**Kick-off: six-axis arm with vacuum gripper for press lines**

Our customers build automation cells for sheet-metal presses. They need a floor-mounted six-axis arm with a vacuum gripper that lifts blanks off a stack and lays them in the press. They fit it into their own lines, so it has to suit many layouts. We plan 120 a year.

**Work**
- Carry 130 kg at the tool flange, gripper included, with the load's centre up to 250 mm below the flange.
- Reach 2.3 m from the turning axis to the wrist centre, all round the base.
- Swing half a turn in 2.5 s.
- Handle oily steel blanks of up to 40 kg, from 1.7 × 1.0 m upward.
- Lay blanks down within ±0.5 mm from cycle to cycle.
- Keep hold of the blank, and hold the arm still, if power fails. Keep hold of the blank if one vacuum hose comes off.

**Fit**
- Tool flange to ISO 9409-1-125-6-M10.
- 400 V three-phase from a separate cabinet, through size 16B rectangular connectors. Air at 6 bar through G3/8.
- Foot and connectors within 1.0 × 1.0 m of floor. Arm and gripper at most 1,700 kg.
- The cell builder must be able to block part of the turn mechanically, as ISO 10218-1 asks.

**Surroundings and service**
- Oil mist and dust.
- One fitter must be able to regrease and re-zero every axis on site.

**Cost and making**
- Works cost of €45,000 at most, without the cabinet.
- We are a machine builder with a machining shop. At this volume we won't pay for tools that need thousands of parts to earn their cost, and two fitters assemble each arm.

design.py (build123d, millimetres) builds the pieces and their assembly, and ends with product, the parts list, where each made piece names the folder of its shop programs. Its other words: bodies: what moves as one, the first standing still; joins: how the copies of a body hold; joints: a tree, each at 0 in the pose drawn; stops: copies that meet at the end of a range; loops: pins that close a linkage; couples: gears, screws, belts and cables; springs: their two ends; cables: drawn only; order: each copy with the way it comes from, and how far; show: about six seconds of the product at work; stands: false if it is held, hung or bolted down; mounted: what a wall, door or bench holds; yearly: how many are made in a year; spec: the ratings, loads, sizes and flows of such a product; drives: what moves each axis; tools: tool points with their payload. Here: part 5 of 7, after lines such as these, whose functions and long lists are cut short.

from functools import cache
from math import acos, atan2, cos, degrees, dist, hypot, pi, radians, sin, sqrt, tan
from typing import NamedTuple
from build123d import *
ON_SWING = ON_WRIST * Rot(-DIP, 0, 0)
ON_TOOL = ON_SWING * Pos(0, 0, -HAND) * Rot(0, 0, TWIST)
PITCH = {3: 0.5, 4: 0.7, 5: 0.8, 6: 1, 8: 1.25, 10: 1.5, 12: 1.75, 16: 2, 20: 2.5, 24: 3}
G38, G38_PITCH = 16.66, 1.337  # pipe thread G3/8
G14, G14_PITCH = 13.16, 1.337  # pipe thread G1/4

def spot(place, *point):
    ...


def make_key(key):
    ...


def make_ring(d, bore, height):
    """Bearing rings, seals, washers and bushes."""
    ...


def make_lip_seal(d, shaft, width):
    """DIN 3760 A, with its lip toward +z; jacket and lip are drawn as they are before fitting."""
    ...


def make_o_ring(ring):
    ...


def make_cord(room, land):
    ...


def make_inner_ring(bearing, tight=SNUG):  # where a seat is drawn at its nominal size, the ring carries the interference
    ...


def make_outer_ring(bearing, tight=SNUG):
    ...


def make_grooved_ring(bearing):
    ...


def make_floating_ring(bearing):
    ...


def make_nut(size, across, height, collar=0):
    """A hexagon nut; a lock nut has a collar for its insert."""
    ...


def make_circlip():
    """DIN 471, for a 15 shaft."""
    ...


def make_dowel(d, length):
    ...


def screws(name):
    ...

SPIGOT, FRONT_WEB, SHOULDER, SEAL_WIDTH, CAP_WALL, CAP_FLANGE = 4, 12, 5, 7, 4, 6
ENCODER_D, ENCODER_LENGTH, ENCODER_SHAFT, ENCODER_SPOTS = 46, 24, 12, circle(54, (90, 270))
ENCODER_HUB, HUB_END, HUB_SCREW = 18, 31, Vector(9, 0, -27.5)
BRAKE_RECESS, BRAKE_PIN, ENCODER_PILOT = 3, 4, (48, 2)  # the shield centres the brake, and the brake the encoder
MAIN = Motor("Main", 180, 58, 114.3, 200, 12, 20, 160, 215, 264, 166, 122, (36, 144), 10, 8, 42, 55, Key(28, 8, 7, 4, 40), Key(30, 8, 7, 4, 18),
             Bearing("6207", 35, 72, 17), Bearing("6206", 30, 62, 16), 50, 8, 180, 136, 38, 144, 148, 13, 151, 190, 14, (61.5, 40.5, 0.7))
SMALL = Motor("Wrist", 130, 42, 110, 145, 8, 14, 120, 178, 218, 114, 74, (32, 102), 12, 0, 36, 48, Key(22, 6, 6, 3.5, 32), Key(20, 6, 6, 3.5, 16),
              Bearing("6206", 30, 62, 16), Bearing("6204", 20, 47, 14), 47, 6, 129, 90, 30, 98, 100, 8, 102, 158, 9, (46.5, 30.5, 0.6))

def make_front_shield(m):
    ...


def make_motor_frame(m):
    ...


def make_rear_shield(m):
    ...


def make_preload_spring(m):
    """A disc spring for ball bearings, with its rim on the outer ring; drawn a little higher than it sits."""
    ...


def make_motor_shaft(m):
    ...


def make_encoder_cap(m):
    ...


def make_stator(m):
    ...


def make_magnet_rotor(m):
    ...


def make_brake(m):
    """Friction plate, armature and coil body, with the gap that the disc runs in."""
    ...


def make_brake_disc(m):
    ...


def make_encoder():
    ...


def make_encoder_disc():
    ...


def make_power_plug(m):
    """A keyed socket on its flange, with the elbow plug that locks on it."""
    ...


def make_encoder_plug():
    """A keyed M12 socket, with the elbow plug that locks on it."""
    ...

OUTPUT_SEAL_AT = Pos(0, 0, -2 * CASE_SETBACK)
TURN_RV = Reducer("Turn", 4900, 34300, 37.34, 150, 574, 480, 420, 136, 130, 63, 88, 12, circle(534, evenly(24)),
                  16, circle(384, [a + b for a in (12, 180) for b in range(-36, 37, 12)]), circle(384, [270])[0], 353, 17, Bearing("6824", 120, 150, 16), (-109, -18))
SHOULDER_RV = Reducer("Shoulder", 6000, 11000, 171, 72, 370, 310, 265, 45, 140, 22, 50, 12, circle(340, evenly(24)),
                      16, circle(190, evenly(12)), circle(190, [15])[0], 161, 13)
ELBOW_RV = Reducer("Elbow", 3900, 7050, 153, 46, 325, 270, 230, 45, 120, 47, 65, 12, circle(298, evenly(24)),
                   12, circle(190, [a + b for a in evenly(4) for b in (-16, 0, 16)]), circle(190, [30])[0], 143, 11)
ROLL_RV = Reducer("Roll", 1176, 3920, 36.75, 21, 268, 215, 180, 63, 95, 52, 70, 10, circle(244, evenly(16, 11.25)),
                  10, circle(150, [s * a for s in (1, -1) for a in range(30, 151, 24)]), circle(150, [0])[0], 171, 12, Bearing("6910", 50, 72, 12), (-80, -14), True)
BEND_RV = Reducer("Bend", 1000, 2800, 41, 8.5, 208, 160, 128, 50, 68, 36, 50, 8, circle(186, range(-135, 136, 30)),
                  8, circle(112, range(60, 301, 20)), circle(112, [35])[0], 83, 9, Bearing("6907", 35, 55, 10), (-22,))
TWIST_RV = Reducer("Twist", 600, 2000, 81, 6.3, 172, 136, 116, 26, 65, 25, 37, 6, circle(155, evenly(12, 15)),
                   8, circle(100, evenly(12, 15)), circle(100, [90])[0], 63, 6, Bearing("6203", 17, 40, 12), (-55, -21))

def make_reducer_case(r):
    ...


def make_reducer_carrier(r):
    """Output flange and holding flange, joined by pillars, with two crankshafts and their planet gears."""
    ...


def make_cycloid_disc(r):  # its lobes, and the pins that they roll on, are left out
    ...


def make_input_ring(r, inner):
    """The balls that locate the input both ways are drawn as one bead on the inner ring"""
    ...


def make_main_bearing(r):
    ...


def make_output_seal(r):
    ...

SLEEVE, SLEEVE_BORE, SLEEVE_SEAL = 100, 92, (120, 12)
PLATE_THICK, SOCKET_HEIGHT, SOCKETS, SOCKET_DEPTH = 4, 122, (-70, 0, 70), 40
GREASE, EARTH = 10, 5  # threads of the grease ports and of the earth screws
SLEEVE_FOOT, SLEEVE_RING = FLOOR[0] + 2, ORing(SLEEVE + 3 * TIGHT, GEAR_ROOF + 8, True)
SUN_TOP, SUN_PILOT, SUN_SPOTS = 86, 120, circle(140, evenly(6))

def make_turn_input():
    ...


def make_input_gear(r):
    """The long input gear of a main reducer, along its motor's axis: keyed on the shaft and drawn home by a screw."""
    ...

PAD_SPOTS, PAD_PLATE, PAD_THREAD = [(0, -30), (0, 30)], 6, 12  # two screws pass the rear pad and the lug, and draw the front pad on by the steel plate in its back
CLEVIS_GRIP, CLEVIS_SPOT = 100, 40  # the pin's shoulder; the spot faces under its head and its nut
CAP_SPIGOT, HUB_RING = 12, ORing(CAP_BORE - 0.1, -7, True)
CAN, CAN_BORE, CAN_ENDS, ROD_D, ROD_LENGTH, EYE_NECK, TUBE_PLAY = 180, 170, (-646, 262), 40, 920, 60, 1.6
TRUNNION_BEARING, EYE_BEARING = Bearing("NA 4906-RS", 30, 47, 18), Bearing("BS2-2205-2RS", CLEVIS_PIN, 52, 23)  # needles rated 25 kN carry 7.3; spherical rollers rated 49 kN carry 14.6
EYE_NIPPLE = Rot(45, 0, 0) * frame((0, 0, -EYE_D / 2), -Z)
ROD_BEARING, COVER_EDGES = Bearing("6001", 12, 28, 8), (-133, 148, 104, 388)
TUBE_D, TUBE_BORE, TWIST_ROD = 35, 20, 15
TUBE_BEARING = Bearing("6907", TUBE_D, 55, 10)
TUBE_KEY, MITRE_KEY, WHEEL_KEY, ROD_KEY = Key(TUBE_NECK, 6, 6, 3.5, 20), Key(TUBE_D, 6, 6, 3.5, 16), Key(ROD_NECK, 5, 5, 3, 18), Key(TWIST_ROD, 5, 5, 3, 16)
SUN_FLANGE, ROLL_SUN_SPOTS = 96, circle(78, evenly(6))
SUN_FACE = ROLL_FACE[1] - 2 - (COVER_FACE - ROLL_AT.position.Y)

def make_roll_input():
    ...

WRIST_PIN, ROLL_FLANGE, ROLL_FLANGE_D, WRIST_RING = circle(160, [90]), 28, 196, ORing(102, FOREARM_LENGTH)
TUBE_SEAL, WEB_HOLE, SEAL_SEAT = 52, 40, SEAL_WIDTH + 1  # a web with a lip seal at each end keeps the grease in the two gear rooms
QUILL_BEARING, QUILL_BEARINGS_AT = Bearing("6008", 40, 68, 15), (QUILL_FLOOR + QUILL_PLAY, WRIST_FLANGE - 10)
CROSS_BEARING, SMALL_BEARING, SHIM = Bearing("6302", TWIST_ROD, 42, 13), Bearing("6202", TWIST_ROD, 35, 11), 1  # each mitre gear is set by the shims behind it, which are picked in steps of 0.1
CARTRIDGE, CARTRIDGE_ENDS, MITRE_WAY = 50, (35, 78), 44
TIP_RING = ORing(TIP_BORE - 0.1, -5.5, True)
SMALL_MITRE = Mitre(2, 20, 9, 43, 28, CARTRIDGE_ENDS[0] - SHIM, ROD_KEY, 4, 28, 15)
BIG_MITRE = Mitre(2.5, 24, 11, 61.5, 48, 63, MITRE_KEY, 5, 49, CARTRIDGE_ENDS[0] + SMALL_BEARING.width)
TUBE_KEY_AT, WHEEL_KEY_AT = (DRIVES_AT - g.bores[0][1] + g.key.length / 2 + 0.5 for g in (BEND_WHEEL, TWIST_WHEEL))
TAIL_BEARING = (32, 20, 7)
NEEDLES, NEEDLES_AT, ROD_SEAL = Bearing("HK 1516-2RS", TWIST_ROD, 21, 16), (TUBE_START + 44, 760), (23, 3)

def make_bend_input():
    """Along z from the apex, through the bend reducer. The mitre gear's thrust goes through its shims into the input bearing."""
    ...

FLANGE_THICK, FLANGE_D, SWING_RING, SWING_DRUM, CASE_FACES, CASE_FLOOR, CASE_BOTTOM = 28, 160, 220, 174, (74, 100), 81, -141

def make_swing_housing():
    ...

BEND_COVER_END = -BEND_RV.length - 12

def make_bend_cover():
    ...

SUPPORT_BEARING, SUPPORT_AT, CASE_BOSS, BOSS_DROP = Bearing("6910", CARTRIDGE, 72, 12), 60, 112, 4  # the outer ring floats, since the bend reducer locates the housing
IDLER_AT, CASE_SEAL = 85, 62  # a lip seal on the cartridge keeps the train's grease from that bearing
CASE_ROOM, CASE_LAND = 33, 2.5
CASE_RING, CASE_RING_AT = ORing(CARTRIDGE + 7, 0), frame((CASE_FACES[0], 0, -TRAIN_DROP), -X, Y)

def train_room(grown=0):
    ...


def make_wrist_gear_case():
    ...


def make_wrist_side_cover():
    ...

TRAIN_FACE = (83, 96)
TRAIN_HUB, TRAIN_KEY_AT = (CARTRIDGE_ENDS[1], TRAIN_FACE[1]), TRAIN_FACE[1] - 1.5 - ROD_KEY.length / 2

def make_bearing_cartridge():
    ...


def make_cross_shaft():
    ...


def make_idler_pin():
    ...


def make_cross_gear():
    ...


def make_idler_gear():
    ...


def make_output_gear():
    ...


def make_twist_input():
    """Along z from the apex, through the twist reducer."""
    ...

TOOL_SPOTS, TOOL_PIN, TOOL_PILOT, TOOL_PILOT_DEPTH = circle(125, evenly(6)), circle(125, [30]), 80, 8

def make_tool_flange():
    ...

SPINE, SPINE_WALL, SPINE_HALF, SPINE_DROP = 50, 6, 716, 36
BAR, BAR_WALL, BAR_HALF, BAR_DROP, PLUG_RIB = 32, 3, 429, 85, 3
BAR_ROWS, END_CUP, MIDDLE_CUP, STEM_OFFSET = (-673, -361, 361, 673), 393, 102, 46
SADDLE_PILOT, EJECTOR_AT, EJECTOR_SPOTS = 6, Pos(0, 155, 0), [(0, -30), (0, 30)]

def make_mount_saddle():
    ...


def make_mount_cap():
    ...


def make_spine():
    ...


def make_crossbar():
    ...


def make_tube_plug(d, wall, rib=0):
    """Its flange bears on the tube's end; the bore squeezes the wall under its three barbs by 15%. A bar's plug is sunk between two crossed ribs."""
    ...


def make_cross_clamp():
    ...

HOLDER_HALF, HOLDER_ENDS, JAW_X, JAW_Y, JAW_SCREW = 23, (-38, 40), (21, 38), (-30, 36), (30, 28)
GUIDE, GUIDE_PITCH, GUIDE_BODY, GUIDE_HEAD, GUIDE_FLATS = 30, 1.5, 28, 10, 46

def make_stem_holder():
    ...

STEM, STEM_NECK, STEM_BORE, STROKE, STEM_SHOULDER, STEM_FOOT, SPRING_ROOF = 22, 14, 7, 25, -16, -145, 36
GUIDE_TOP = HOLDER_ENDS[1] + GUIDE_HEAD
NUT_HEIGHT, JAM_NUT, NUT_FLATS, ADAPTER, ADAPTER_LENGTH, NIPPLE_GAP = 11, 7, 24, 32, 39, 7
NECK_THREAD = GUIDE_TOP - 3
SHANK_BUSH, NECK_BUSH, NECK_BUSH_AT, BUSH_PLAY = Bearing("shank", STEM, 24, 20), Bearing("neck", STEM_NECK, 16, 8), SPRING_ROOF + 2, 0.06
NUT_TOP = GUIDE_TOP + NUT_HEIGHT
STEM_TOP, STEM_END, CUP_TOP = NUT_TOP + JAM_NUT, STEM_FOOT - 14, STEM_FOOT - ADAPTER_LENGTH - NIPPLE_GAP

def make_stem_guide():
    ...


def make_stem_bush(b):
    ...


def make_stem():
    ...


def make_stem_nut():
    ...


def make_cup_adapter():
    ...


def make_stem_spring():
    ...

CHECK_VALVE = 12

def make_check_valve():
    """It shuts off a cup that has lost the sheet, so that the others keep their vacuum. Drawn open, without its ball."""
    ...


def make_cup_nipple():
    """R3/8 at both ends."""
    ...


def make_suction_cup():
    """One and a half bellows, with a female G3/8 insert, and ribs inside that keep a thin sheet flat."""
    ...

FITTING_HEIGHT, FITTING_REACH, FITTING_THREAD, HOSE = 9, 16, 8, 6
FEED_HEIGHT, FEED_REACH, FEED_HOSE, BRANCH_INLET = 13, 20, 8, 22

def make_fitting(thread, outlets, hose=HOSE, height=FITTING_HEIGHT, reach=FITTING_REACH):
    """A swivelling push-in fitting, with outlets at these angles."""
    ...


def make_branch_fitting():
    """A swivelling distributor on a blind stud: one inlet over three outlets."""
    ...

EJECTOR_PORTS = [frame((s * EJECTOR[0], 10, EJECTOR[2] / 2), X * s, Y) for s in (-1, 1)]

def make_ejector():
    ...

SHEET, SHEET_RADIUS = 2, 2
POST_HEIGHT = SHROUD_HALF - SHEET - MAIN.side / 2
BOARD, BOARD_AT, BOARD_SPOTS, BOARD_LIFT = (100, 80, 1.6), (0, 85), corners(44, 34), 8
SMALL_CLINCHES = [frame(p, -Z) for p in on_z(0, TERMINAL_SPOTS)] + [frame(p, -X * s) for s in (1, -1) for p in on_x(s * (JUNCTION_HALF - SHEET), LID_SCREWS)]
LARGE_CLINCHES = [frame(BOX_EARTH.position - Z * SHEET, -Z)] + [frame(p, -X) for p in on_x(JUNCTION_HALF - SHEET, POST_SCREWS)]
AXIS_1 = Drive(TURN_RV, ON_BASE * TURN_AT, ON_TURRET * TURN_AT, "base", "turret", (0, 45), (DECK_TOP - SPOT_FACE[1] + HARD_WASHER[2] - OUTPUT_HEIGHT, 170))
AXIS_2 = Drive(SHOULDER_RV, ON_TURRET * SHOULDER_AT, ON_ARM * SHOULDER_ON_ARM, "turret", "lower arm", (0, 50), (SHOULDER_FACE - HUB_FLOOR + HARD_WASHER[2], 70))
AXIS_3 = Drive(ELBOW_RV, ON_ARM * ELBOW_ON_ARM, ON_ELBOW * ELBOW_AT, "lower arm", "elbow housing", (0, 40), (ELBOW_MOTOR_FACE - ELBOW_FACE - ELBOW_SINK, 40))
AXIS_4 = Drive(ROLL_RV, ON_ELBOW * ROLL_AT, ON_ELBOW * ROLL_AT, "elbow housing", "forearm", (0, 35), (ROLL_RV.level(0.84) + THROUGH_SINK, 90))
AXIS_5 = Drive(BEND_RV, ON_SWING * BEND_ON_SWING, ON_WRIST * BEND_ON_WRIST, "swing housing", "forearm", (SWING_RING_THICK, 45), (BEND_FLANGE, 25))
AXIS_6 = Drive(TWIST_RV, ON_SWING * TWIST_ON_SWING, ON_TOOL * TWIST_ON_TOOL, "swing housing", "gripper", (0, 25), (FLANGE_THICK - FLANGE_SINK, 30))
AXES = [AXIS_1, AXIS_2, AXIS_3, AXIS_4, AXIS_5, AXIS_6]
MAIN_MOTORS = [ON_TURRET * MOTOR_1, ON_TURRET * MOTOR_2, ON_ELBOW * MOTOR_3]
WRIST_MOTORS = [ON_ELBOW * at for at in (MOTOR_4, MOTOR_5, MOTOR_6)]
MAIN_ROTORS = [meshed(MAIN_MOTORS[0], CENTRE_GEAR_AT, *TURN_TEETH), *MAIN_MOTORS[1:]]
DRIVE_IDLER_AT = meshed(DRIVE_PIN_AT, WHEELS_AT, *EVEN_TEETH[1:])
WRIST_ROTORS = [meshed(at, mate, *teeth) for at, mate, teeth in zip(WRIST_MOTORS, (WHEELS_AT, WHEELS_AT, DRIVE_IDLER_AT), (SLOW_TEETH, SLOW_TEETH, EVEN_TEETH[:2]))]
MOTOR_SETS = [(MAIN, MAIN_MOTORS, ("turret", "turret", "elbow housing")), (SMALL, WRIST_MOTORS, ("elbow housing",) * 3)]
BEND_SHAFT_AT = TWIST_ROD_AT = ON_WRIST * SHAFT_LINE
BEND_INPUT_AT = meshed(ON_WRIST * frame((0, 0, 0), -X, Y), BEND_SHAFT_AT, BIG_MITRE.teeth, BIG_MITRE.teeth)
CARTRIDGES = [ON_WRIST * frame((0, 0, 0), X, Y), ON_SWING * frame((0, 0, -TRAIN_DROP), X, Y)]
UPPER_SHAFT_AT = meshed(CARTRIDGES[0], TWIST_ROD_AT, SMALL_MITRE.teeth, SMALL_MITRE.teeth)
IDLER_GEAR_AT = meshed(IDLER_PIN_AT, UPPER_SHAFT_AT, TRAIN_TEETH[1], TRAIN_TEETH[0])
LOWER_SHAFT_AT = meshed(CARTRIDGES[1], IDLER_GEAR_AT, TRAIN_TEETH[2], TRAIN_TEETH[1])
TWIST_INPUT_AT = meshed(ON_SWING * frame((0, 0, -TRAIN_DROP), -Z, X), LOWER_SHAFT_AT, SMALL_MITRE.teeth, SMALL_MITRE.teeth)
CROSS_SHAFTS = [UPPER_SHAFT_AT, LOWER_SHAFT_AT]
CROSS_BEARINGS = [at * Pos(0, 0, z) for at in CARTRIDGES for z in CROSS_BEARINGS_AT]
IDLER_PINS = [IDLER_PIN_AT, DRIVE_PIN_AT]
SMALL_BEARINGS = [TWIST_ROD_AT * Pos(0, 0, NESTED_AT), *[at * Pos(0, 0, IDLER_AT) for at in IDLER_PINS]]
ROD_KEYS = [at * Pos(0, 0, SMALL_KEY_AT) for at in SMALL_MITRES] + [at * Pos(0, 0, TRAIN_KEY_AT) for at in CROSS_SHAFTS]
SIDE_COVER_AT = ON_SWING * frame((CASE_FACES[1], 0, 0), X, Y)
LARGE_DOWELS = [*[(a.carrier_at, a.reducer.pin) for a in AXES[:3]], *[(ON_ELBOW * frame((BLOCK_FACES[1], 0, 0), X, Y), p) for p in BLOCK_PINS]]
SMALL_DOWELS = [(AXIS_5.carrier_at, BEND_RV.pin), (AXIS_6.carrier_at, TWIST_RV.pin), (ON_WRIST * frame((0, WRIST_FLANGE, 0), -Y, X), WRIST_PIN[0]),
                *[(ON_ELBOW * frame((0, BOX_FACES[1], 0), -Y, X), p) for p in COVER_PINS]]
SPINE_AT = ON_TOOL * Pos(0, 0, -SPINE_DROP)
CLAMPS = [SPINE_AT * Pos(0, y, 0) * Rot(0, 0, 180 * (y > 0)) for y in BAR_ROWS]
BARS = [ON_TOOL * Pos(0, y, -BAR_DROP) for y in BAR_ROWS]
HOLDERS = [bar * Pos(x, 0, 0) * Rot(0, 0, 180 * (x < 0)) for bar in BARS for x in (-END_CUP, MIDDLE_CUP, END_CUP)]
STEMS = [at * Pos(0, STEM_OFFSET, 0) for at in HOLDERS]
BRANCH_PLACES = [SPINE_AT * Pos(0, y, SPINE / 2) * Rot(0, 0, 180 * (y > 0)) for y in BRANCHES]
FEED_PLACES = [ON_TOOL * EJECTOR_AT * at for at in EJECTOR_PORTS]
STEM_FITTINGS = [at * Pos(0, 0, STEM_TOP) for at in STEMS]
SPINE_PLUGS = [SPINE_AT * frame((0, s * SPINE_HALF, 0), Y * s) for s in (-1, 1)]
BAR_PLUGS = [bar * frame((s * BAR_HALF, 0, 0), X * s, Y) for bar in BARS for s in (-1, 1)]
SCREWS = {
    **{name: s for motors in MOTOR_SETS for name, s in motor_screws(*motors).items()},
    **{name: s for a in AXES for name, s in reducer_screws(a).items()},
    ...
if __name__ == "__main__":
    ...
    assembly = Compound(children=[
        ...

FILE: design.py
        *[at * make_key(ROD_KEY) for at in ROD_KEYS],  # Small key
        TWIST_ROD_AT * Pos(0, 0, WHEEL_KEY_AT) * make_key(WHEEL_KEY),  # Wheel key-1
        *[at * make_inner_ring(SMALL_BEARING) for at in SMALL_BEARINGS],  # Small bearing inner ring
        *[at * make_outer_ring(SMALL_BEARING) for at in SMALL_BEARINGS],  # Small bearing outer ring
        *[at * make_inner_ring(CROSS_BEARING) for at in CROSS_BEARINGS],  # Cross bearing inner ring
        *[at * make_outer_ring(CROSS_BEARING, 0) for at in CROSS_BEARINGS],  # Cross bearing outer ring
        *[at * make_bearing_cartridge() for at in CARTRIDGES],  # Bearing cartridge
        *[at * make_cross_shaft() for at in CROSS_SHAFTS],  # Cross shaft
        *[at * Pos(0, 0, TRAIN_HUB[0] - 2) * make_ring(21, TWIST_ROD + 0.1, 2) for at in CROSS_SHAFTS],  # Gear spacer
        *[at * Pos(0, 0, TRAIN_FACE[1] + 0.05) * make_circlip() for at in CROSS_SHAFTS + IDLER_PINS],  # Circlip
        UPPER_SHAFT_AT * make_cross_gear(),  # Cross gear-1
        *[at * make_idler_gear() for at in (IDLER_GEAR_AT, DRIVE_IDLER_AT)],  # Idler gear
        LOWER_SHAFT_AT * make_output_gear(),  # Output gear-1
        *[at * make_idler_pin() for at in IDLER_PINS],  # Idler pin
        CARTRIDGES[0] * Pos(0, 0, SUPPORT_AT) * make_grooved_ring(SUPPORT_BEARING),  # Support bearing inner ring-1
        CARTRIDGES[0] * Pos(0, 0, SUPPORT_AT) * make_floating_ring(SUPPORT_BEARING),  # Support bearing outer ring-1
        CARTRIDGES[0] * Pos(0, 0, SUPPORT_AT - 2) * make_ring(56, CARTRIDGE + 0.1, 2),  # Support spacer-1
        CARTRIDGES[0] * Pos(0, 0, CASE_FLOOR - SEAL_WIDTH) * make_lip_seal(CASE_SEAL, CARTRIDGE, SEAL_WIDTH),  # Gear case seal-1
        ON_SWING * make_swing_housing(),  # Swing housing-1
        AXIS_5.case_at * make_bend_cover(),  # Bend cover-1
        ON_SWING * make_wrist_gear_case(),  # Wrist gear case-1
        ON_SWING * CASE_RING_AT * make_o_ring(CASE_RING),  # Gear case O-ring-1
        ON_SWING * make_cord(train_room, CASE_LAND),  # Side cover O-ring-1
        SIDE_COVER_AT * make_wrist_side_cover(),  # Wrist side cover-1
        ON_TOOL * make_tool_flange(),  # Tool flange-1
        *[at * Pos(*p, -12) * make_dowel(12, 24) for at, p in LARGE_DOWELS],  # Large dowel
        *[at * Pos(*p, -10) * make_dowel(10, 20) for at, p in ((AXIS_4.carrier_at, ROLL_RV.pin), (ON_TOOL, TOOL_PIN[0]))],  # Middle dowel
        *[at * Pos(*p, -8) * make_dowel(8, 16) for at, p in SMALL_DOWELS],  # Small dowel
        AXIS_1.case_at * make_reducer_case(TURN_RV),  # Turn reducer case-1
        AXIS_1.carrier_at * make_reducer_carrier(TURN_RV),  # Turn reducer carrier-1
        *[AXIS_1.carrier_at * at * make_cycloid_disc(TURN_RV) for at in TURN_RV.discs()],  # Turn cycloid disc
        *[AXIS_1.case_at * at * make_main_bearing(TURN_RV) for at in TURN_RV.bearings()],  # Turn main bearing
        AXIS_1.case_at * OUTPUT_SEAL_AT * make_output_seal(TURN_RV),  # Turn output seal-1
        AXIS_1.case_at * make_o_ring(TURN_RV.spigot_ring),  # Turn spigot O-ring-1
        AXIS_1.carrier_at * make_o_ring(TURN_RV.face_ring),  # Turn face O-ring-1
        AXIS_2.case_at * make_reducer_case(SHOULDER_RV),  # Shoulder reducer case-1
        AXIS_2.carrier_at * make_reducer_carrier(SHOULDER_RV),  # Shoulder reducer carrier-1
        *[AXIS_2.carrier_at * at * make_cycloid_disc(SHOULDER_RV) for at in SHOULDER_RV.discs()],  # Shoulder cycloid disc
        *[AXIS_2.case_at * at * make_main_bearing(SHOULDER_RV) for at in SHOULDER_RV.bearings()],  # Shoulder main bearing
        AXIS_2.case_at * OUTPUT_SEAL_AT * make_output_seal(SHOULDER_RV),  # Shoulder output seal-1
        AXIS_2.case_at * make_o_ring(SHOULDER_RV.spigot_ring),  # Shoulder spigot O-ring-1
        AXIS_2.carrier_at * make_o_ring(SHOULDER_RV.face_ring),  # Shoulder face O-ring-1
        AXIS_3.case_at * make_reducer_case(ELBOW_RV),  # Elbow reducer case-1
        AXIS_3.carrier_at * make_reducer_carrier(ELBOW_RV),  # Elbow reducer carrier-1
        *[AXIS_3.carrier_at * at * make_cycloid_disc(ELBOW_RV) for at in ELBOW_RV.discs()],  # Elbow cycloid disc
        *[AXIS_3.case_at * at * make_main_bearing(ELBOW_RV) for at in ELBOW_RV.bearings()],  # Elbow main bearing
        AXIS_3.case_at * OUTPUT_SEAL_AT * make_output_seal(ELBOW_RV),  # Elbow output seal-1
        AXIS_3.case_at * make_o_ring(ELBOW_RV.spigot_ring),  # Elbow spigot O-ring-1
        AXIS_3.carrier_at * make_o_ring(ELBOW_RV.face_ring),  # Elbow face O-ring-1
        AXIS_4.case_at * make_reducer_case(ROLL_RV),  # Roll reducer case-1
        AXIS_4.carrier_at * make_reducer_carrier(ROLL_RV),  # Roll reducer carrier-1
        *[AXIS_4.carrier_at * at * make_cycloid_disc(ROLL_RV) for at in ROLL_RV.discs()],  # Roll cycloid disc
        *[AXIS_4.case_at * at * make_main_bearing(ROLL_RV) for at in ROLL_RV.bearings()],  # Roll main bearing
        AXIS_4.case_at * OUTPUT_SEAL_AT * make_output_seal(ROLL_RV),  # Roll output seal-1
        AXIS_4.case_at * make_o_ring(ROLL_RV.spigot_ring),  # Roll spigot O-ring-1
        AXIS_4.carrier_at * make_o_ring(ROLL_RV.face_ring),  # Roll face O-ring-1
        AXIS_5.case_at * make_reducer_case(BEND_RV),  # Bend reducer case-1
        AXIS_5.carrier_at * make_reducer_carrier(BEND_RV),  # Bend reducer carrier-1
        *[AXIS_5.carrier_at * at * make_cycloid_disc(BEND_RV) for at in BEND_RV.discs()],  # Bend cycloid disc
        *[AXIS_5.case_at * at * make_main_bearing(BEND_RV) for at in BEND_RV.bearings()],  # Bend main bearing
        AXIS_5.case_at * OUTPUT_SEAL_AT * make_output_seal(BEND_RV),  # Bend output seal-1
        AXIS_5.case_at * make_o_ring(BEND_RV.spigot_ring),  # Bend spigot O-ring-1
        AXIS_5.carrier_at * make_o_ring(BEND_RV.face_ring),  # Bend face O-ring-1
        AXIS_6.case_at * make_reducer_case(TWIST_RV),  # Twist reducer case-1
        AXIS_6.carrier_at * make_reducer_carrier(TWIST_RV),  # Twist reducer carrier-1
        *[AXIS_6.carrier_at * at * make_cycloid_disc(TWIST_RV) for at in TWIST_RV.discs()],  # Twist cycloid disc
        *[AXIS_6.case_at * at * make_main_bearing(TWIST_RV) for at in TWIST_RV.bearings()],  # Twist main bearing
        AXIS_6.case_at * OUTPUT_SEAL_AT * make_output_seal(TWIST_RV),  # Twist output seal-1
        AXIS_6.case_at * make_o_ring(TWIST_RV.spigot_ring),  # Twist spigot O-ring-1
        AXIS_6.carrier_at * make_o_ring(TWIST_RV.face_ring),  # Twist face O-ring-1
        AXIS_1.carrier_at * make_turn_input(),  # Turn reducer input-1
        MAIN_ROTORS[1] * make_input_gear(SHOULDER_RV),  # Shoulder reducer input-1
        MAIN_ROTORS[2] * make_input_gear(ELBOW_RV),  # Elbow reducer input-1
        AXIS_4.case_at * make_roll_input(),  # Roll reducer input-1
        BEND_INPUT_AT * make_bend_input(),  # Bend reducer input-1
        AXIS_5.case_at * Pos(0, 0, BEND_COVER_END + 3) * make_ring(*TAIL_BEARING),  # Bend reducer tail bearing-1
        TWIST_INPUT_AT * make_twist_input(),  # Twist reducer input-1
        *[AXIS_1.carrier_at * Pos(0, 0, z) * make_input_ring(TURN_RV, True) for z in TURN_RV.seats],  # Turn input inner ring
        *[AXIS_1.carrier_at * Pos(0, 0, z) * make_input_ring(TURN_RV, False) for z in TURN_RV.seats],  # Turn input outer ring
        *[AXIS_4.carrier_at * Pos(0, 0, z) * make_input_ring(ROLL_RV, True) for z in ROLL_RV.seats],  # Roll input inner ring
        *[AXIS_4.carrier_at * Pos(0, 0, z) * make_input_ring(ROLL_RV, False) for z in ROLL_RV.seats],  # Roll input outer ring
        *[AXIS_5.carrier_at * Pos(0, 0, z) * make_input_ring(BEND_RV, True) for z in BEND_RV.seats],  # Bend input inner ring
        *[AXIS_5.carrier_at * Pos(0, 0, z) * make_input_ring(BEND_RV, False) for z in BEND_RV.seats],  # Bend input outer ring
        *[AXIS_6.carrier_at * Pos(0, 0, z) * make_input_ring(TWIST_RV, True) for z in TWIST_RV.seats],  # Twist input inner ring
        *[AXIS_6.carrier_at * Pos(0, 0, z) * make_input_ring(TWIST_RV, False) for z in TWIST_RV.seats],  # Twist input outer ring
        *[at * make_front_shield(MAIN) for at in MAIN_MOTORS],  # Main front shield
        *[at * make_motor_frame(MAIN) for at in MAIN_MOTORS],  # Main motor frame
        *[at * make_rear_shield(MAIN) for at in MAIN_MOTORS],  # Main rear shield
        *[at * make_encoder_cap(MAIN) for at in MAIN_MOTORS],  # Main encoder cap
        *[at * make_stator(MAIN) for at in MAIN_MOTORS],  # Main stator
        *[at * Pos(0, 0, SPIGOT - SEAL_WIDTH) * make_lip_seal(MAIN.seal, MAIN.front.bore, SEAL_WIDTH) for at in MAIN_MOTORS],  # Main shaft seal
        *[at * Pos(0, 0, MAIN.front_at) * make_outer_ring(MAIN.front) for at in MAIN_MOTORS],  # Main front bearing outer ring
        *[at * Pos(0, 0, MAIN.rear_at) * make_floating_ring(MAIN.rear) for at in MAIN_MOTORS],  # Main rear bearing outer ring
        *[at * make_preload_spring(MAIN) for at in MAIN_MOTORS],  # Main preload spring
        *[at * Pos(*MAIN.brake_pin[0], MAIN.brake_at - 5) * make_dowel(BRAKE_PIN, 10) for at in MAIN_MOTORS],  # Main brake dowel
        *[at * make_brake(MAIN) for at in MAIN_MOTORS],  # Main brake
        *[at * Pos(0, 0, MAIN.encoder_at) * make_encoder() for at in MAIN_MOTORS],  # Main encoder
        *[at * make_power_plug(MAIN) for at in MAIN_MOTORS],  # Main power plug
        *[at * MAIN.socket * make_encoder_plug() for at in MAIN_MOTORS],  # Main encoder plug
        *[at * make_motor_shaft(MAIN) for at in MAIN_ROTORS],  # Main motor shaft
        *[at * make_magnet_rotor(MAIN) for at in MAIN_ROTORS],  # Main magnet rotor
        *[at * Pos(0, 0, MAIN.front_at) * make_inner_ring(MAIN.front) for at in MAIN_ROTORS],  # Main front bearing inner ring
        *[at * Pos(0, 0, MAIN.rear_at) * make_grooved_ring(MAIN.rear) for at in MAIN_ROTORS],  # Main rear bearing inner ring
        *[at * make_brake_disc(MAIN) for at in MAIN_ROTORS],  # Main brake disc
        *[at * Pos(0, 0, MAIN.encoder_at) * make_encoder_disc() for at in MAIN_ROTORS],  # Main encoder disc
        *[at * Pos(0, 0, MAIN.key_at) * make_key(MAIN.key) for at in MAIN_ROTORS],  # Main motor key
        *[at * Pos(0, 0, MAIN.brake_key_at) * make_key(MAIN.brake_key) for at in MAIN_ROTORS],  # Main brake key
        *[at * make_o_ring(MAIN.o_ring) for at in MAIN_MOTORS],  # Main motor O-ring
        *[at * make_front_shield(SMALL) for at in WRIST_MOTORS],  # Wrist front shield
        *[at * make_motor_frame(SMALL) for at in WRIST_MOTORS],  # Wrist motor frame
        *[at * make_rear_shield(SMALL) for at in WRIST_MOTORS],  # Wrist rear shield
        *[at * make_encoder_cap(SMALL) for at in WRIST_MOTORS],  # Wrist encoder cap
        *[at * make_stator(SMALL) for at in WRIST_MOTORS],  # Wrist stator
        *[at * Pos(0, 0, SPIGOT - SEAL_WIDTH) * make_lip_seal(SMALL.seal, SMALL.front.bore, SEAL_WIDTH) for at in WRIST_MOTORS],  # Wrist shaft seal
        *[at * Pos(0, 0, SMALL.front_at) * make_outer_ring(SMALL.front) for at in WRIST_MOTORS],  # Wrist front bearing outer ring
        *[at * Pos(0, 0, SMALL.rear_at) * make_floating_ring(SMALL.rear) for at in WRIST_MOTORS],  # Wrist rear bearing outer ring
        *[at * make_preload_spring(SMALL) for at in WRIST_MOTORS],  # Wrist preload spring
        *[at * Pos(*SMALL.brake_pin[0], SMALL.brake_at - 5) * make_dowel(BRAKE_PIN, 10) for at in WRIST_MOTORS],  # Wrist brake dowel
        *[at * make_brake(SMALL) for at in WRIST_MOTORS],  # Wrist brake
        *[at * Pos(0, 0, SMALL.encoder_at) * make_encoder() for at in WRIST_MOTORS],  # Wrist encoder
        *[at * make_power_plug(SMALL) for at in WRIST_MOTORS],  # Wrist power plug
        *[at * SMALL.socket * make_encoder_plug() for at in WRIST_MOTORS],  # Wrist encoder plug
        *[at * make_motor_shaft(SMALL) for at in WRIST_ROTORS],  # Wrist motor shaft
        *[at * make_magnet_rotor(SMALL) for at in WRIST_ROTORS],  # Wrist magnet rotor
        *[at * Pos(0, 0, SMALL.front_at) * make_inner_ring(SMALL.front) for at in WRIST_ROTORS],  # Wrist front bearing inner ring
        *[at * Pos(0, 0, SMALL.rear_at) * make_grooved_ring(SMALL.rear) for at in WRIST_ROTORS],  # Wrist rear bearing inner ring
        *[at * make_brake_disc(SMALL) for at in WRIST_ROTORS],  # Wrist brake disc
        *[at * Pos(0, 0, SMALL.encoder_at) * make_encoder_disc() for at in WRIST_ROTORS],  # Wrist encoder disc
        *[at * Pos(0, 0, SMALL.key_at) * make_key(SMALL.key) for at in WRIST_ROTORS],  # Wrist motor key
        *[at * Pos(0, 0, SMALL.brake_key_at) * make_key(SMALL.brake_key) for at in WRIST_ROTORS],  # Wrist brake key
        *[at * make_o_ring(SMALL.o_ring) for at in WRIST_MOTORS],  # Wrist motor O-ring
        ON_TOOL * make_mount_saddle(),  # Mount saddle-1
        ON_TOOL * make_mount_cap(),  # Mount cap-1
        ON_TOOL * EJECTOR_AT * make_ejector(),  # Ejector-1
        SPINE_AT * make_spine(),  # Spine-1
        *[at * make_tube_plug(SPINE, SPINE_WALL) for at in SPINE_PLUGS],  # Spine plug
        *[at * make_cross_clamp() for at in CLAMPS],  # Cross clamp
        *[at * make_crossbar() for at in BARS],  # Crossbar
        *[at * make_tube_plug(BAR, BAR_WALL, PLUG_RIB) for at in BAR_PLUGS],  # Bar plug
        *[at * make_stem_holder() for at in HOLDERS],  # Stem holder
        *[at * make_stem_guide() for at in STEMS],  # Stem guide
        *[at * Pos(0, 0, HOLDER_ENDS[0]) * make_stem_bush(SHANK_BUSH) for at in STEMS],  # Shank bush
        *[at * Pos(0, 0, NECK_BUSH_AT) * make_stem_bush(NECK_BUSH) for at in STEMS],  # Neck bush
        *[at * make_stem() for at in STEMS],  # Stem
        *[at * Pos(0, 0, STEM_SHOULDER) * make_stem_spring() for at in STEMS],  # Stem spring
        *[at * make_stem_nut() for at in STEMS],  # Stem nut
        *[at * Pos(0, 0, NUT_TOP) * make_nut(STEM_NECK, 21, JAM_NUT) for at in STEMS],  # Jam nut
        *[at * make_cup_adapter() for at in STEMS],  # Cup adapter
        *[at * Pos(0, 0, STEM_END) * make_check_valve() for at in STEMS],  # Check valve
        *[at * Pos(0, 0, CUP_TOP) * make_cup_nipple() for at in STEMS],  # Cup nipple
        *[at * Pos(0, 0, CUP_TOP) * make_suction_cup() for at in STEMS],  # Suction cup
        *[at * make_fitting(8, (180,)) for at in STEM_FITTINGS],  # Stem fitting
        *[at * make_branch_fitting() for at in BRANCH_PLACES],  # Branch fitting
        *[at * make_fitting(G14, (0, 180), FEED_HOSE, FEED_HEIGHT, FEED_REACH) for at in FEED_PLACES],  # Feed fitting
        *screws("Main motor screw"),  # Main motor screw
        *screws("Main tie bolt"),  # Main tie bolt
        *screws("Main brake screw"),  # Main brake screw
        *screws("Main encoder screw"),  # Main encoder screw
        *screws("Main encoder cap screw"),  # Main encoder cap screw
        *screws("Main plug screw"),  # Main plug screw
        *screws("Wrist motor screw"),  # Wrist motor screw
        *screws("Wrist tie bolt"),  # Wrist tie bolt
        *screws("Wrist brake screw"),  # Wrist brake screw
        *screws("Wrist encoder screw"),  # Wrist encoder screw
        *screws("Wrist encoder cap screw"),  # Wrist encoder cap screw
        *screws("Wrist plug screw"),  # Wrist plug screw
        *screws("Turn case screw"),  # Turn case screw
        *screws("Turn output screw"),  # Turn output screw
        *screws("Shoulder case screw"),  # Shoulder case screw
        *screws("Shoulder output screw"),  # Shoulder output screw
        *screws("Elbow case screw"),  # Elbow case screw
        *screws("Elbow output screw"),  # Elbow output screw
        *screws("Roll case screw"),  # Roll case screw
        *screws("Roll output screw"),  # Roll output screw
        *screws("Bend case screw"),  # Bend case screw
        *screws("Bend output screw"),  # Bend output screw
        *screws("Twist case screw"),  # Twist case screw
        *screws("Twist output screw"),  # Twist output screw
        *screws("Turn pinion screw"),  # Turn pinion screw
        *screws("Shoulder gear screw"),  # Shoulder gear screw
        *screws("Elbow gear screw"),  # Elbow gear screw
        *screws("Roll pinion screw"),  # Roll pinion screw
        *screws("Bend pinion screw"),  # Bend pinion screw
        *screws("Twist pinion screw"),  # Twist pinion screw
        *screws("Rod end screw"),  # Rod end screw
        *screws("Encoder hub screw"),  # Encoder hub screw
        *screws("Bend mitre screw"),  # Bend mitre screw
        *screws("Twist mitre screw"),  # Twist mitre screw
        *screws("Grease plug"),  # Grease plug
        *screws("Gear case plug"),  # Gear case plug
        *screws("Hub plug"),  # Hub plug
        *screws("Earth screw"),  # Earth screw
        *screws("Connector plate screw"),  # Connector plate screw
        *screws("Socket screw"),  # Socket screw
        *screws("Centre gear screw"),  # Centre gear screw
        *screws("Dog screw"),  # Dog screw
        *screws("Trunnion screw"),  # Trunnion screw
        *screws("Deck box screw"),  # Deck box screw
        *screws("Shroud screw"),  # Shroud screw
        *screws("Fan screw"),  # Fan screw
        *screws("Post foot screw"),  # Post foot screw
        *screws("Junction box screw"),  # Junction box screw
        *screws("Junction lid screw"),  # Junction lid screw
        *screws("Strip screw"),  # Strip screw
        *screws("Board screw"),  # Board screw
        *screws("Stay screw"),  # Stay screw
        *screws("Bracket screw"),  # Bracket screw
        *screws("Balancer lid screw"),  # Balancer lid screw
        *screws("Piston screw"),  # Piston screw
        *screws("Stop pad screw"),  # Stop pad screw
        *screws("Hub cap screw"),  # Hub cap screw
        *screws("Clip screw"),  # Clip screw
        *screws("Gear cover screw"),  # Gear cover screw
        *screws("Terminal box screw"),  # Terminal box screw
        *screws("Zero plate screw"),  # Zero plate screw
        *screws("Tie mount screw"),  # Tie mount screw
        *screws("Stop block screw"),  # Stop block screw
        *screws("Harness clamp screw"),  # Harness clamp screw
        *screws("Base clamp screw"),  # Base clamp screw
        *screws("Bottom cover screw"),  # Bottom cover screw
        *screws("Hose clamp screw"),  # Hose clamp screw
        *screws("Guard screw"),  # Guard screw
        *screws("Roll wheel screw"),  # Roll wheel screw
        *screws("Wrist flange screw"),  # Wrist flange screw
        *screws("Window screw"),  # Window screw
        *screws("Gear case screw"),  # Gear case screw
        *screws("Side cover screw"),  # Side cover screw
        *screws("Idler screw"),  # Idler screw
        *screws("Saddle screw"),  # Saddle screw
        *screws("Mount cap screw"),  # Mount cap screw
        *screws("Ejector screw"),  # Ejector screw
        *screws("Spine pinch screw"),  # Spine pinch screw
        *screws("Bar pinch screw"),  # Bar pinch screw
        *screws("Holder pinch screw"),  # Holder pinch screw
        *screws("Set screw"),  # Set screw
    ])


# ---------------------------------------------------------------- the product
BLUE, STEEL, BRIGHT, BLACK = "#0b3fb0 paint", "steel", "aluminium", "black plastic"
IRON, DUCTILE, ALLOY = "cast iron", "ductile iron", "aluminium 6061-T6"
GEAR_STEEL, SHAFT_STEEL, MILD, SHEET_STEEL, STAINLESS = "case-hardening steel 16MnCr5", "steel C45", "mild steel S235", "steel DC01", "stainless steel 303"


def made(material, finish, *names, **more):
    return {name: {"folder": name.lower().replace(" ", "_"), "material": material, "finish": finish, **more} for name in names}


def bought(name, grams, finish=STEEL, material="steel C45", **more):
    return {"bought": name, "grams": grams, "finish": finish, "material": material, **more}

def thread(male, d, z0, z1, pitch=0, at=(0, 0)):
    return {"male": male, "d": d, "pitch": pitch or PITCH[d], "from": [*at, z0], "to": [*at, z1]}


def cross_thread(d, x0, x1, z):
    return {"male": False, "d": d, "pitch": PITCH[d], "from": [x0, 0, z], "to": [x1, 0, z]}


def threads(d, z0, z1, spots):
    return [thread(False, d, z0, z1, at=p) for p in spots]


def bearing(name, b, seals="", kind="ball"):
    grams = round(0.004 * b.width * (b.d ** 2 - b.bore ** 2))
    return {f"{name} {ring} ring": bought(f"{kind} bearing {b.name}{seals} {b.bore} x {b.d} x {b.width}", round(part * grams, 1), material="bearing steel 100Cr6") for ring, part in (("inner", 0.35), ("outer", 0.65))}


def key(k):
    return bought(f"parallel key DIN 6885 A {k.width} x {k.height} x {k.length}", round(0.0075 * k.width * k.height * k.length, 1))


def seal(d, bore, width):
    return bought(f"radial shaft seal DIN 3760 {bore} x {d} x {width} NBR", round(0.002 * width * (d * d - bore * bore)), "black rubber", "rubber NBR")


def rubber(name, grams):
    return bought(name, grams, "black rubber", "rubber NBR")


def o_ring(bore, cord=2):
    return rubber(f"O-ring {bore} x {cord} NBR", round(0.003 * bore * cord * cord, 1))


def round_ring(ring):
    return o_ring(int(2 * ring.middle[0] - ring.cord), ring.cord)


def unit(r):
    return f"cycloidal reducer, {r.rated} N m, {r.ratio}:1, tilting moment {r.tilting} N m, {r.flange} flange"


def reducer_pieces(r):
    bearing_grams, input_grams = round(0.018 * (r.output + r.race) * r.race ** 2), round(0.0033 * r.hollow ** 2 * r.length)
    disc_grams = round(0.0007 * (r.output ** 2 - r.hollow ** 2) * r.length)
    ring_grams = round(0.002 * r.input_bearing.width * (r.input_bearing.d ** 2 - r.input_bearing.bore ** 2)) if r.seats else 0
    grams = 1000 * r.kilograms - 2 * bearing_grams - 2 * disc_grams - input_grams - 2 * len(r.seats) * ring_grams
    input_threads = {"Turn": threads(8, SUN_TOP, SUN_TOP - 18, SUN_SPOTS), "Roll": threads(6, SUN_FACE, SUN_FACE + 14, ROLL_SUN_SPOTS)}.get(r.name, [])
    return {f"{r.name} reducer case": bought(unit(r), round(0.39 * grams), BLUE),
            f"{r.name} reducer carrier": bought(unit(r), round(0.6 * grams), BLUE, threads=[] if r.bolted_through else threads(r.size, 0, -r.thread, r.spots)),
            f"{r.name} cycloid disc": bought(unit(r), disc_grams), f"{r.name} main bearing": bought(unit(r), bearing_grams),
            f"{r.name} output seal": rubber(unit(r), round(0.025 * r.output * r.race)),
            f"{r.name} spigot O-ring": rubber(unit(r), round(0.027 * r.body)), f"{r.name} face O-ring": rubber(unit(r), round(0.027 * r.ring)),
            f"{r.name} reducer input": bought(unit(r), input_grams, threads=input_threads),
            **{f"{r.name} input {ring} ring": bought(unit(r), ring_grams) for ring in ("inner", "outer") if r.seats}}


def motor_pieces(m, rating, holds, amps, kilograms):
    """Kilograms of stator, magnet rotor and brake."""
    stator, rotor, brake = (1000 * k for k in kilograms)
    motor_name = f"frameless AC servo motor {m.stator}, {rating}, 4000 rpm at most, with thermal protector"
    brake_name, encoder_name = f"spring-applied brake {m.brake}, {holds} N m, 24 V", "absolute multi-turn encoder 17 bit, 5 V, hollow shaft 12, with hold-up capacitor"
    return {**made(ALLOY, BLUE, f"{m.name} front shield", f"{m.name} motor frame", f"{m.name} rear shield", f"{m.name} encoder cap"),
            **made(SHAFT_STEEL, STEEL, f"{m.name} motor shaft"),
            **bearing(f"{m.name} front bearing", m.front, "-2Z C3"), **bearing(f"{m.name} rear bearing", m.rear, "-2Z"),
            f"{m.name} stator": bought(motor_name, stator, "copper"),
            f"{m.name} magnet rotor": bought(motor_name, rotor),
            f"{m.name} shaft seal": seal(m.seal, m.front.bore, SEAL_WIDTH), f"{m.name} motor key": key(m.key), f"{m.name} brake key": key(m.brake_key), f"{m.name} motor O-ring": round_ring(m.o_ring),
            f"{m.name} brake": bought(brake_name, 0.9 * brake, "blackened steel", threads=threads(3, m.encoder_at, m.encoder_at + 8, ENCODER_SPOTS)),
            f"{m.name} brake disc": bought(brake_name, 0.1 * brake),
            f"{m.name} encoder": bought(encoder_name, 80, BLACK, "PA6"), f"{m.name} encoder disc": bought(encoder_name, 20, threads=[cross_thread(3, HUB_SCREW.X, ENCODER_SHAFT / 2, HUB_SCREW.Z)]),
            f"{m.name} power plug": bought(f"keyed six-pole motor socket with elbow plug, 630 V {amps} A, for {m.cable} mm cable", 3 * m.side, BLUE, ALLOY),
            f"{m.name} preload spring": bought("disc spring for ball bearings {} x {} x {}".format(*m.spring), round(0.006 * m.spring[2] * (m.spring[0] ** 2 - m.spring[1] ** 2), 1), "blackened steel", "spring steel", flexible=True),
            f"{m.name} brake dowel": {"bought": f"ISO2338 {BRAKE_PIN}x10"},
            f"{m.name} encoder plug": bought("keyed eight-pole M12 socket with screened elbow plug, 30 V 2 A, for 6 mm cable", 45, BLUE, "brass C360", threads=[thread(True, 12, 0, -8, 1.5)])}


def fitting(name, d, pitch, hose=HOSE):
    return bought(f"swivel push-in {name}, thread coated with sealant, for {hose} mm hose", round(2.4 * hose), "nickel", "brass C360", threads=[thread(True, d, 0, -FITTING_THREAD, pitch)])


def mitre(g, grams):
    return bought(f"hardened and lapped mitre gear, module {g.module}, {g.teeth} teeth, {g.over} over the tips", grams, threads=[cross_thread(g.screw, -g.hub / 2, -g.key.shaft / 2, g.screw_height)])


PIECES = {
    **made(IRON, BLUE, "Base"), **made(DUCTILE, BLUE, "Turret", "Lower arm", "Elbow housing", "Forearm", "Wrist body", "Swing housing"),
    **made(ALLOY, BLUE, "Gear cover", "Hub cap", "Window cap", "Bend cover", "Wrist gear case", "Wrist side cover", "Elbow stop block"),
    **made(MILD, BLUE, "Connector plate", "Bottom cover", "Stop dog", "Junction post", "Cable stay", "Harness bracket", "Deck conduit", "Arm conduit", "Conduit clip", "Cable sleeve",
           "Balancer can", "Balancer head", "Balancer lid", "Trunnion ring", "Post rib", "Zero plate"),
    **made(SHEET_STEEL, BLUE, "Fan shroud", "Encoder guard", "Junction box", "Junction frame", "Junction lid"),
    **made(GEAR_STEEL, STEEL, "Centre gear", "Turn pinion", "Roll pinion", "Bend pinion", "Twist pinion", "Roll wheel", "Bend wheel", "Twist wheel", "Cross gear", "Idler gear", "Output gear"),
    **made("hardened shaft steel", STEEL, "Balancer rod", "Twist rod", "Bend tube"), **made(SHAFT_STEEL, STEEL, "Balancer piston", "Cross shaft", "Bearing cartridge", "Idler pin"), **made(SHAFT_STEEL, BLUE, "Trunnion pin"),
    **made("structural steel S355", STEEL, "Bend quill"), **made(SHAFT_STEEL, "brass", "Tool flange"),
    **made("spring steel", STEEL, "Balancer spring"), **made("stainless steel 304", STEEL, "Stem spring"), **made("FR4", "green", "Battery board"),
    **made(ALLOY, BRIGHT, "Mount saddle", "Mount cap", "Spine", "Crossbar", "Cross clamp"),
    **made(ALLOY, BRIGHT, "Stem holder", threads=[thread(False, GUIDE, HOLDER_ENDS[1], HOLDER_ENDS[1] - 20, GUIDE_PITCH, (0, STEM_OFFSET))]),
    **made(ALLOY, BRIGHT, "Stem guide", threads=[thread(True, GUIDE, 23, HOLDER_ENDS[1] - 3, GUIDE_PITCH)]),
    **made(STAINLESS, "stainless steel", "Stem", threads=[thread(True, STEM_NECK, NECK_THREAD, STEM_TOP, 1.5), thread(True, G38, STEM_END, STEM_FOOT - 3, G38_PITCH)]),
    **made(ALLOY, BRIGHT, "Stem nut", threads=[thread(False, STEM_NECK, GUIDE_TOP, NUT_TOP, 1.5)]), "Jam nut": {"bought": "ISO4035 M14x1.5", "finish": STEEL},
    **made(ALLOY, BRIGHT, "Cup adapter", threads=[thread(False, G38, STEM_FOOT, STEM_FOOT - ADAPTER_LENGTH, G38_PITCH)]),
    **motor_pieces(MAIN, "400 V 5.5 kW, 35 N m in still air, 45 N m under a fan", 72, 40, (8.9, 6.5, 3.6)), **motor_pieces(SMALL, "400 V 1.5 kW, 9.5 N m", 20, 16, (3.6, 1.8, 1.3)),
    **{name: piece for a in AXES for name, piece in reducer_pieces(a.reducer).items()},
    **bearing("Tube bearing", TUBE_BEARING), **bearing("Rod bearing", ROD_BEARING, " C3"), **bearing("Quill bearing", QUILL_BEARING, " C3"),
    **bearing("Small bearing", SMALL_BEARING, " C3"), **bearing("Cross bearing", CROSS_BEARING, " C3"), **bearing("Support bearing", SUPPORT_BEARING, "-2RS"),
    "Gear case seal": seal(CASE_SEAL, CARTRIDGE, SEAL_WIDTH), "Support spacer": bought("spacer ring 50 x 56 x 2", 8),
    **bearing("Trunnion bearing", TRUNNION_BEARING, kind="needle"), **bearing("Eye bearing", EYE_BEARING, kind="spherical roller"),
    "Needle bearing": bought(f"drawn cup needle bearing {NEEDLES.name} {NEEDLES.bore} x {NEEDLES.d} x {NEEDLES.width}", 14, material="bearing steel 100Cr6"),
    "Tube seal": seal(TUBE_SEAL, TUBE_D, SEAL_WIDTH), "Rod seal": rubber(f"shaft sealing ring {TWIST_ROD} x {ROD_SEAL[0]} x {ROD_SEAL[1]} NBR", 1),
    **{name: {"bought": f"{s.standard} M{s.size}x{s.length}", "finish": STEEL if "gripper" in s.bodies else BLUE} for name, s in SCREWS.items()},
    **{name: bought(f"socket head tie bolt M{s.size} x {s.length}", round(0.0066 * s.size ** 2 * s.length), BLUE, threads=[thread(True, s.size, 0, -s.length)]) for name, s in SCREWS.items() if "tie bolt" in name},
    "Rod shim": bought("shim ring DIN 988 15 x 21 x 1", 1), "Tube shim": bought("shim ring DIN 988 35 x 41 x 1", 2.7), "Gear spacer": bought("spacer ring 15 x 21 x 2", 2.5), "Wheel spacer": bought("spacer ring 14 x 17 x 2", 1),
    "Thrust washer": bought("bronze thrust washer 33 x 50 x 1.8", 17, "bronze", "phosphor bronze"), "Circlip": bought("circlip DIN 471 15 x 1", 1, "blackened steel", "spring steel", flexible=True),
    "Bend reducer tail bearing": bought(unit(BEND_RV), 20),
    "Tube key": key(TUBE_KEY), "Mitre key": key(MITRE_KEY), "Small key": key(ROD_KEY), "Wheel key": key(WHEEL_KEY), "Sleeve seal": seal(SLEEVE_SEAL[0], SLEEVE, SLEEVE_SEAL[1]),
    "Large dowel": {"bought": "ISO2338 12x24"}, "Middle dowel": {"bought": "ISO2338 10x20"}, "Small dowel": {"bought": "ISO2338 8x16"},
    **{name: bought("hardened washer 17 x 30 x 3, 300 HV", 11, BLUE) for name in ("Turn washer", "Shoulder washer")},
    "Main end washer": bought("hardened end washer 8.4 x 36 x 6", 45), "Wrist end washer": bought("hardened end washer 8.4 x 28 x 6", 26), "Rod end washer": bought("end washer 4.3 x 16 x 2", 3),
    "Bend mitre gear": mitre(BIG_MITRE, 300), "Twist mitre gear": mitre(SMALL_MITRE, 100),
    "Sleeve O-ring": round_ring(SLEEVE_RING), "Hub O-ring": round_ring(HUB_RING), "Forearm O-ring": round_ring(WRIST_RING), "Window O-ring": round_ring(TIP_RING),
    "Gear case O-ring": round_ring(CASE_RING), "Gear cover O-ring": o_ring(252), "Side cover O-ring": o_ring(132),
    "Guide strip": bought("PTFE-bronze guide strip 15 x 1.5", 35, "bronze", "PTFE", flexible=True),
    "Sleeve bush": rubber("edge bush for a 92 bore", 25), "Conduit bush": bought("slit cable bush for 42 x 2.5 tube and 34 cable", 6, "#0b3fb0 plastic", "rubber NBR"),
    "Conduit band": bought("stainless band clamp 19 x 0.8, coated", 22, BLUE, "stainless steel 304", flexible=True), "Tie mount": bought("screw-on cable tie mount 38 x 20", 6, "#0b3fb0 plastic", "PA6"),
    "Earth lug": bought("ring terminal M5 with toothed washer, 6 mm2", 3, "tin", "copper"),
    "Rod bush": bought("bronze bush 40 x 48 x 36", 170, "bronze", "sintered bronze"),
    "Rod eye": bought("rod end housing for a 52 bearing, M24, with grease port", 1000, BLUE,
                      threads=[thread(True, 24, -EYE_NECK, -EYE_NECK - 38), {**thread(False, GREASE, 0, 0), "from": list(EYE_NIPPLE.position), "to": list(spot(EYE_NIPPLE, 0, 0, -12))}]),
    "Clevis screw": bought("shoulder screw ISO 7379 25 x 100, M20", 560, BLUE, threads=[thread(True, 20, -CLEVIS_GRIP, -CLEVIS_GRIP - 27)]), "Clevis nut": {"bought": "ISO7040 M20", "finish": BLUE},
    "Elbow buffer": bought("polyurethane buffer 40 x 24 on an M10 stud", 50, BLUE, "TPU", threads=[thread(True, 10, 0, -16)]),
    "Harness clamp": bought("pipe clamp DIN 3015-1 for 34, with cover plate", 110, "#0b3fb0 plastic", "PP"), "Hose clamp": bought("twin pipe clamp DIN 3015-3 for 10 and 6, with cover plate", 35, "#0b3fb0 plastic", "PP"),
    "Base clamp": bought("split cable clamp for 34, 16, 14, 12 and 6", 170, "#0b3fb0 plastic", "PP"),
    "Junction gasket": bought("self-adhesive EPDM foam gasket 168 x 280 x 5", 8, "black rubber", "foam"),
    "Stop pad": bought("polyurethane buffer 78 x 108 on a steel plate with two M8 threads", 520, BLUE, "TPU", threads=threads(8, 0, PAD_THREAD, PAD_SPOTS)),
    "Rear stop pad": bought("polyurethane buffer 78 x 108 on a steel plate with two holes for M8", 500, BLUE, "TPU"),
    "Grease nipple": bought("grease nipple M10", 25, BLUE, threads=[thread(True, GREASE, 0, -8)]),
    "Relief valve": bought("grease relief valve M10, 0.3 bar, with dust cap", 60, BLUE, threads=[thread(True, GREASE, 0, -8)]),
    "Base socket": bought("keyed modular socket, size 16B, 690 V, with 40 A, 16 A and signal contacts and earth", 350, "grey paint", ALLOY),
    "Air inlet": bought("bulkhead union G3/8", 60, "nickel", "brass C360", threads=[thread(True, G38, 0, -14, G38_PITCH)]),
    "Air inlet nut": bought("lock nut G3/8", 10, "nickel", "brass C360", threads=[thread(False, G38, 0, 6, G38_PITCH)]),
    "Fan": bought("axial fan 160 x 160 x 40, 230 V 30 W, with thermal cut-out and earth lead", 800, BLUE, ALLOY), "Fan guard": bought("wire finger guard 160", 70, BLUE), "Fan nut": {"bought": "ISO10511 M4"},
    "Shroud post": bought("hexagon spacer M5 x 14", 5, BLUE, threads=[thread(True, 5, 0, -7), thread(False, 5, POST_HEIGHT, POST_HEIGHT - 10)]),
    "Board post": {"bought": f"STANDOFF M3x{SHEET + BOARD_LIFT}"}, "Small clinch nut": {"bought": "CLINCH M4"}, "Large clinch nut": {"bought": "CLINCH M5"}, "Lid clinch nut": {"bought": "CLINCH M5"},
    "Fan terminal box": bought("sealed terminal box 108 x 60, with cable glands", 400, BLUE, ALLOY), "User terminal box": bought("sealed terminal box 54 x 60, with cable glands", 220, BLUE, ALLOY),
    "Elbow terminal box": bought("potted breakout of the harness 84 x 100, with moulded strain reliefs", 700, BLUE, ALLOY), "Surge filter": bought("potted mains filter 250 V 3 A, with 1 A fuse", 450, BLUE, ALLOY),
    "Cable entry": bought("cable entry plate with strain relief, nine ways, IP54", 60, "black rubber", "rubber EPDM"),
    "Terminal strip": bought("terminal strip 800 V, six ways of 41 A and eight of 24 A", 220, "grey plastic", "PA6"),
    "Earth bar": bought("protective earth terminal block, ten ways of 6 mm2, 41 A, on a brass foot", 110, "brass", "brass C360"),
    "Ejector": bought("compact vacuum ejector with two stations, each 85 % and 185 l/min at 4.5 bar, with 24 V suction and blow-off valves, non-return valve and vacuum switch", 750, BRIGHT, ALLOY,
                      threads=[{**thread(False, G14, 0, 0, G14_PITCH), "from": list(at.position), "to": list(spot(at, 0, 0, -11))} for at in EJECTOR_PORTS]),
    "Spine plug": rubber("barbed sealing plug for 50 x 6 tube", 18), "Bar plug": rubber("barbed plug for 32 x 3 tube", 9),
    **{f"{b.name.capitalize()} bush": bought(f"dry polymer plain bearing {b.bore} x {b.d} x {b.width}", round(0.0011 * b.width * (b.d ** 2 - b.bore ** 2), 1), "grey plastic", "acetal (POM)") for b in (SHANK_BUSH, NECK_BUSH)},
    "Check valve": bought("screw-in vacuum flow check valve G3/8, shuts at 80 l/min", 12, "brass", "brass C360", threads=[thread(True, G38, 0, -CHECK_VALVE, G38_PITCH)]),
    "Cup nipple": bought("double nipple R3/8", 32, "brass", "brass C360", threads=[thread(True, G38, 0, -9, G38_PITCH), thread(True, G38, NIPPLE_GAP, NIPPLE_GAP + 10, G38_PITCH)]),
    "Suction cup": bought("bellows suction cup 100 for oily sheet, G3/8", 110, "black rubber", "rubber NBR", threads=[thread(False, G38, 0, -11, G38_PITCH)]),
    "Stem fitting": fitting("elbow M8 x 1", 8, 1), "Branch fitting": fitting("distributor on a blind M6 stud, with an 8 mm inlet and three outlets", 6, 1), "Feed fitting": fitting("tee R1/4", G14, G14_PITCH, FEED_HOSE),
}


def first(*names):
    return [f"{name}-1" for name in names]


def numbered(name, *numbers):
    return [f"{name}-{k}" for k in numbers]


def all_of(name, count=0):
    return numbered(name, *range(1, (count or len(SCREWS[name].places)) + 1))


def share(name, k, parts):
    """The screws of the k-th of so many like places, counted from 1."""
    count = len(SCREWS[name].places) // parts
    return all_of(name)[(k - 1) * count:k * count]


MOTORS = [(m, k + 1, at, body) for m, places, bodies in MOTOR_SETS for k, (at, body) in enumerate(zip(places, bodies))]
ROTORS = MAIN_ROTORS + WRIST_ROTORS
AXIS_NAMES = [a.reducer.name.lower() for a in AXES]
STILL_PARTS = ["front shield", "motor frame", "rear shield", "encoder cap", "stator", "shaft seal", "front bearing outer ring", "rear bearing outer ring", "brake", "encoder", "power plug", "encoder plug",
               "motor O-ring", "preload spring", "brake dowel"]
PRESSED_ON = ["magnet rotor", "front bearing inner ring", "rear bearing inner ring", "motor key", "brake key"]
TURNING_PARTS = ["motor shaft", *PRESSED_ON, "brake disc", "encoder disc"]
STEM_PARTS, CUPS = ["Stem", "Stem nut", "Jam nut", "Cup adapter", "Check valve", "Cup nipple", "Suction cup", "Stem fitting"], range(1, len(STEMS) + 1)


def parts_of(m, k, *parts):
    return [f"{m.name} {part}-{k}" for part in parts]


def case_side(r):
    return first(f"{r.name} reducer case", f"{r.name} output seal", f"{r.name} spigot O-ring") + all_of(f"{r.name} main bearing", 2)


def input_rings(r, ring):
    return [f"{r.name} input {ring} ring-{k + 1}" for k in range(len(r.seats))]


def carrier_side(r):  # the discs also wobble on their cranks, and the crank gears spin, but they are listed with the carrier
    return first(f"{r.name} reducer carrier", f"{r.name} face O-ring") + all_of(f"{r.name} cycloid disc", 2) + input_rings(r, "outer")


CLINCHED = all_of("Small clinch nut", len(SMALL_CLINCHES)) + all_of("Large clinch nut", len(LARGE_CLINCHES))
TURN_WASHERS, SHOULDER_WASHERS = (all_of(f"{r.name} washer", len(r.spots)) for r in (TURN_RV, SHOULDER_RV))
BODIES = {
    "base": first("Base", "Base clamp", "Bottom cover", "Connector plate", "Air inlet", "Air inlet nut", "Sleeve seal") + all_of("Base socket", len(SOCKETS)),
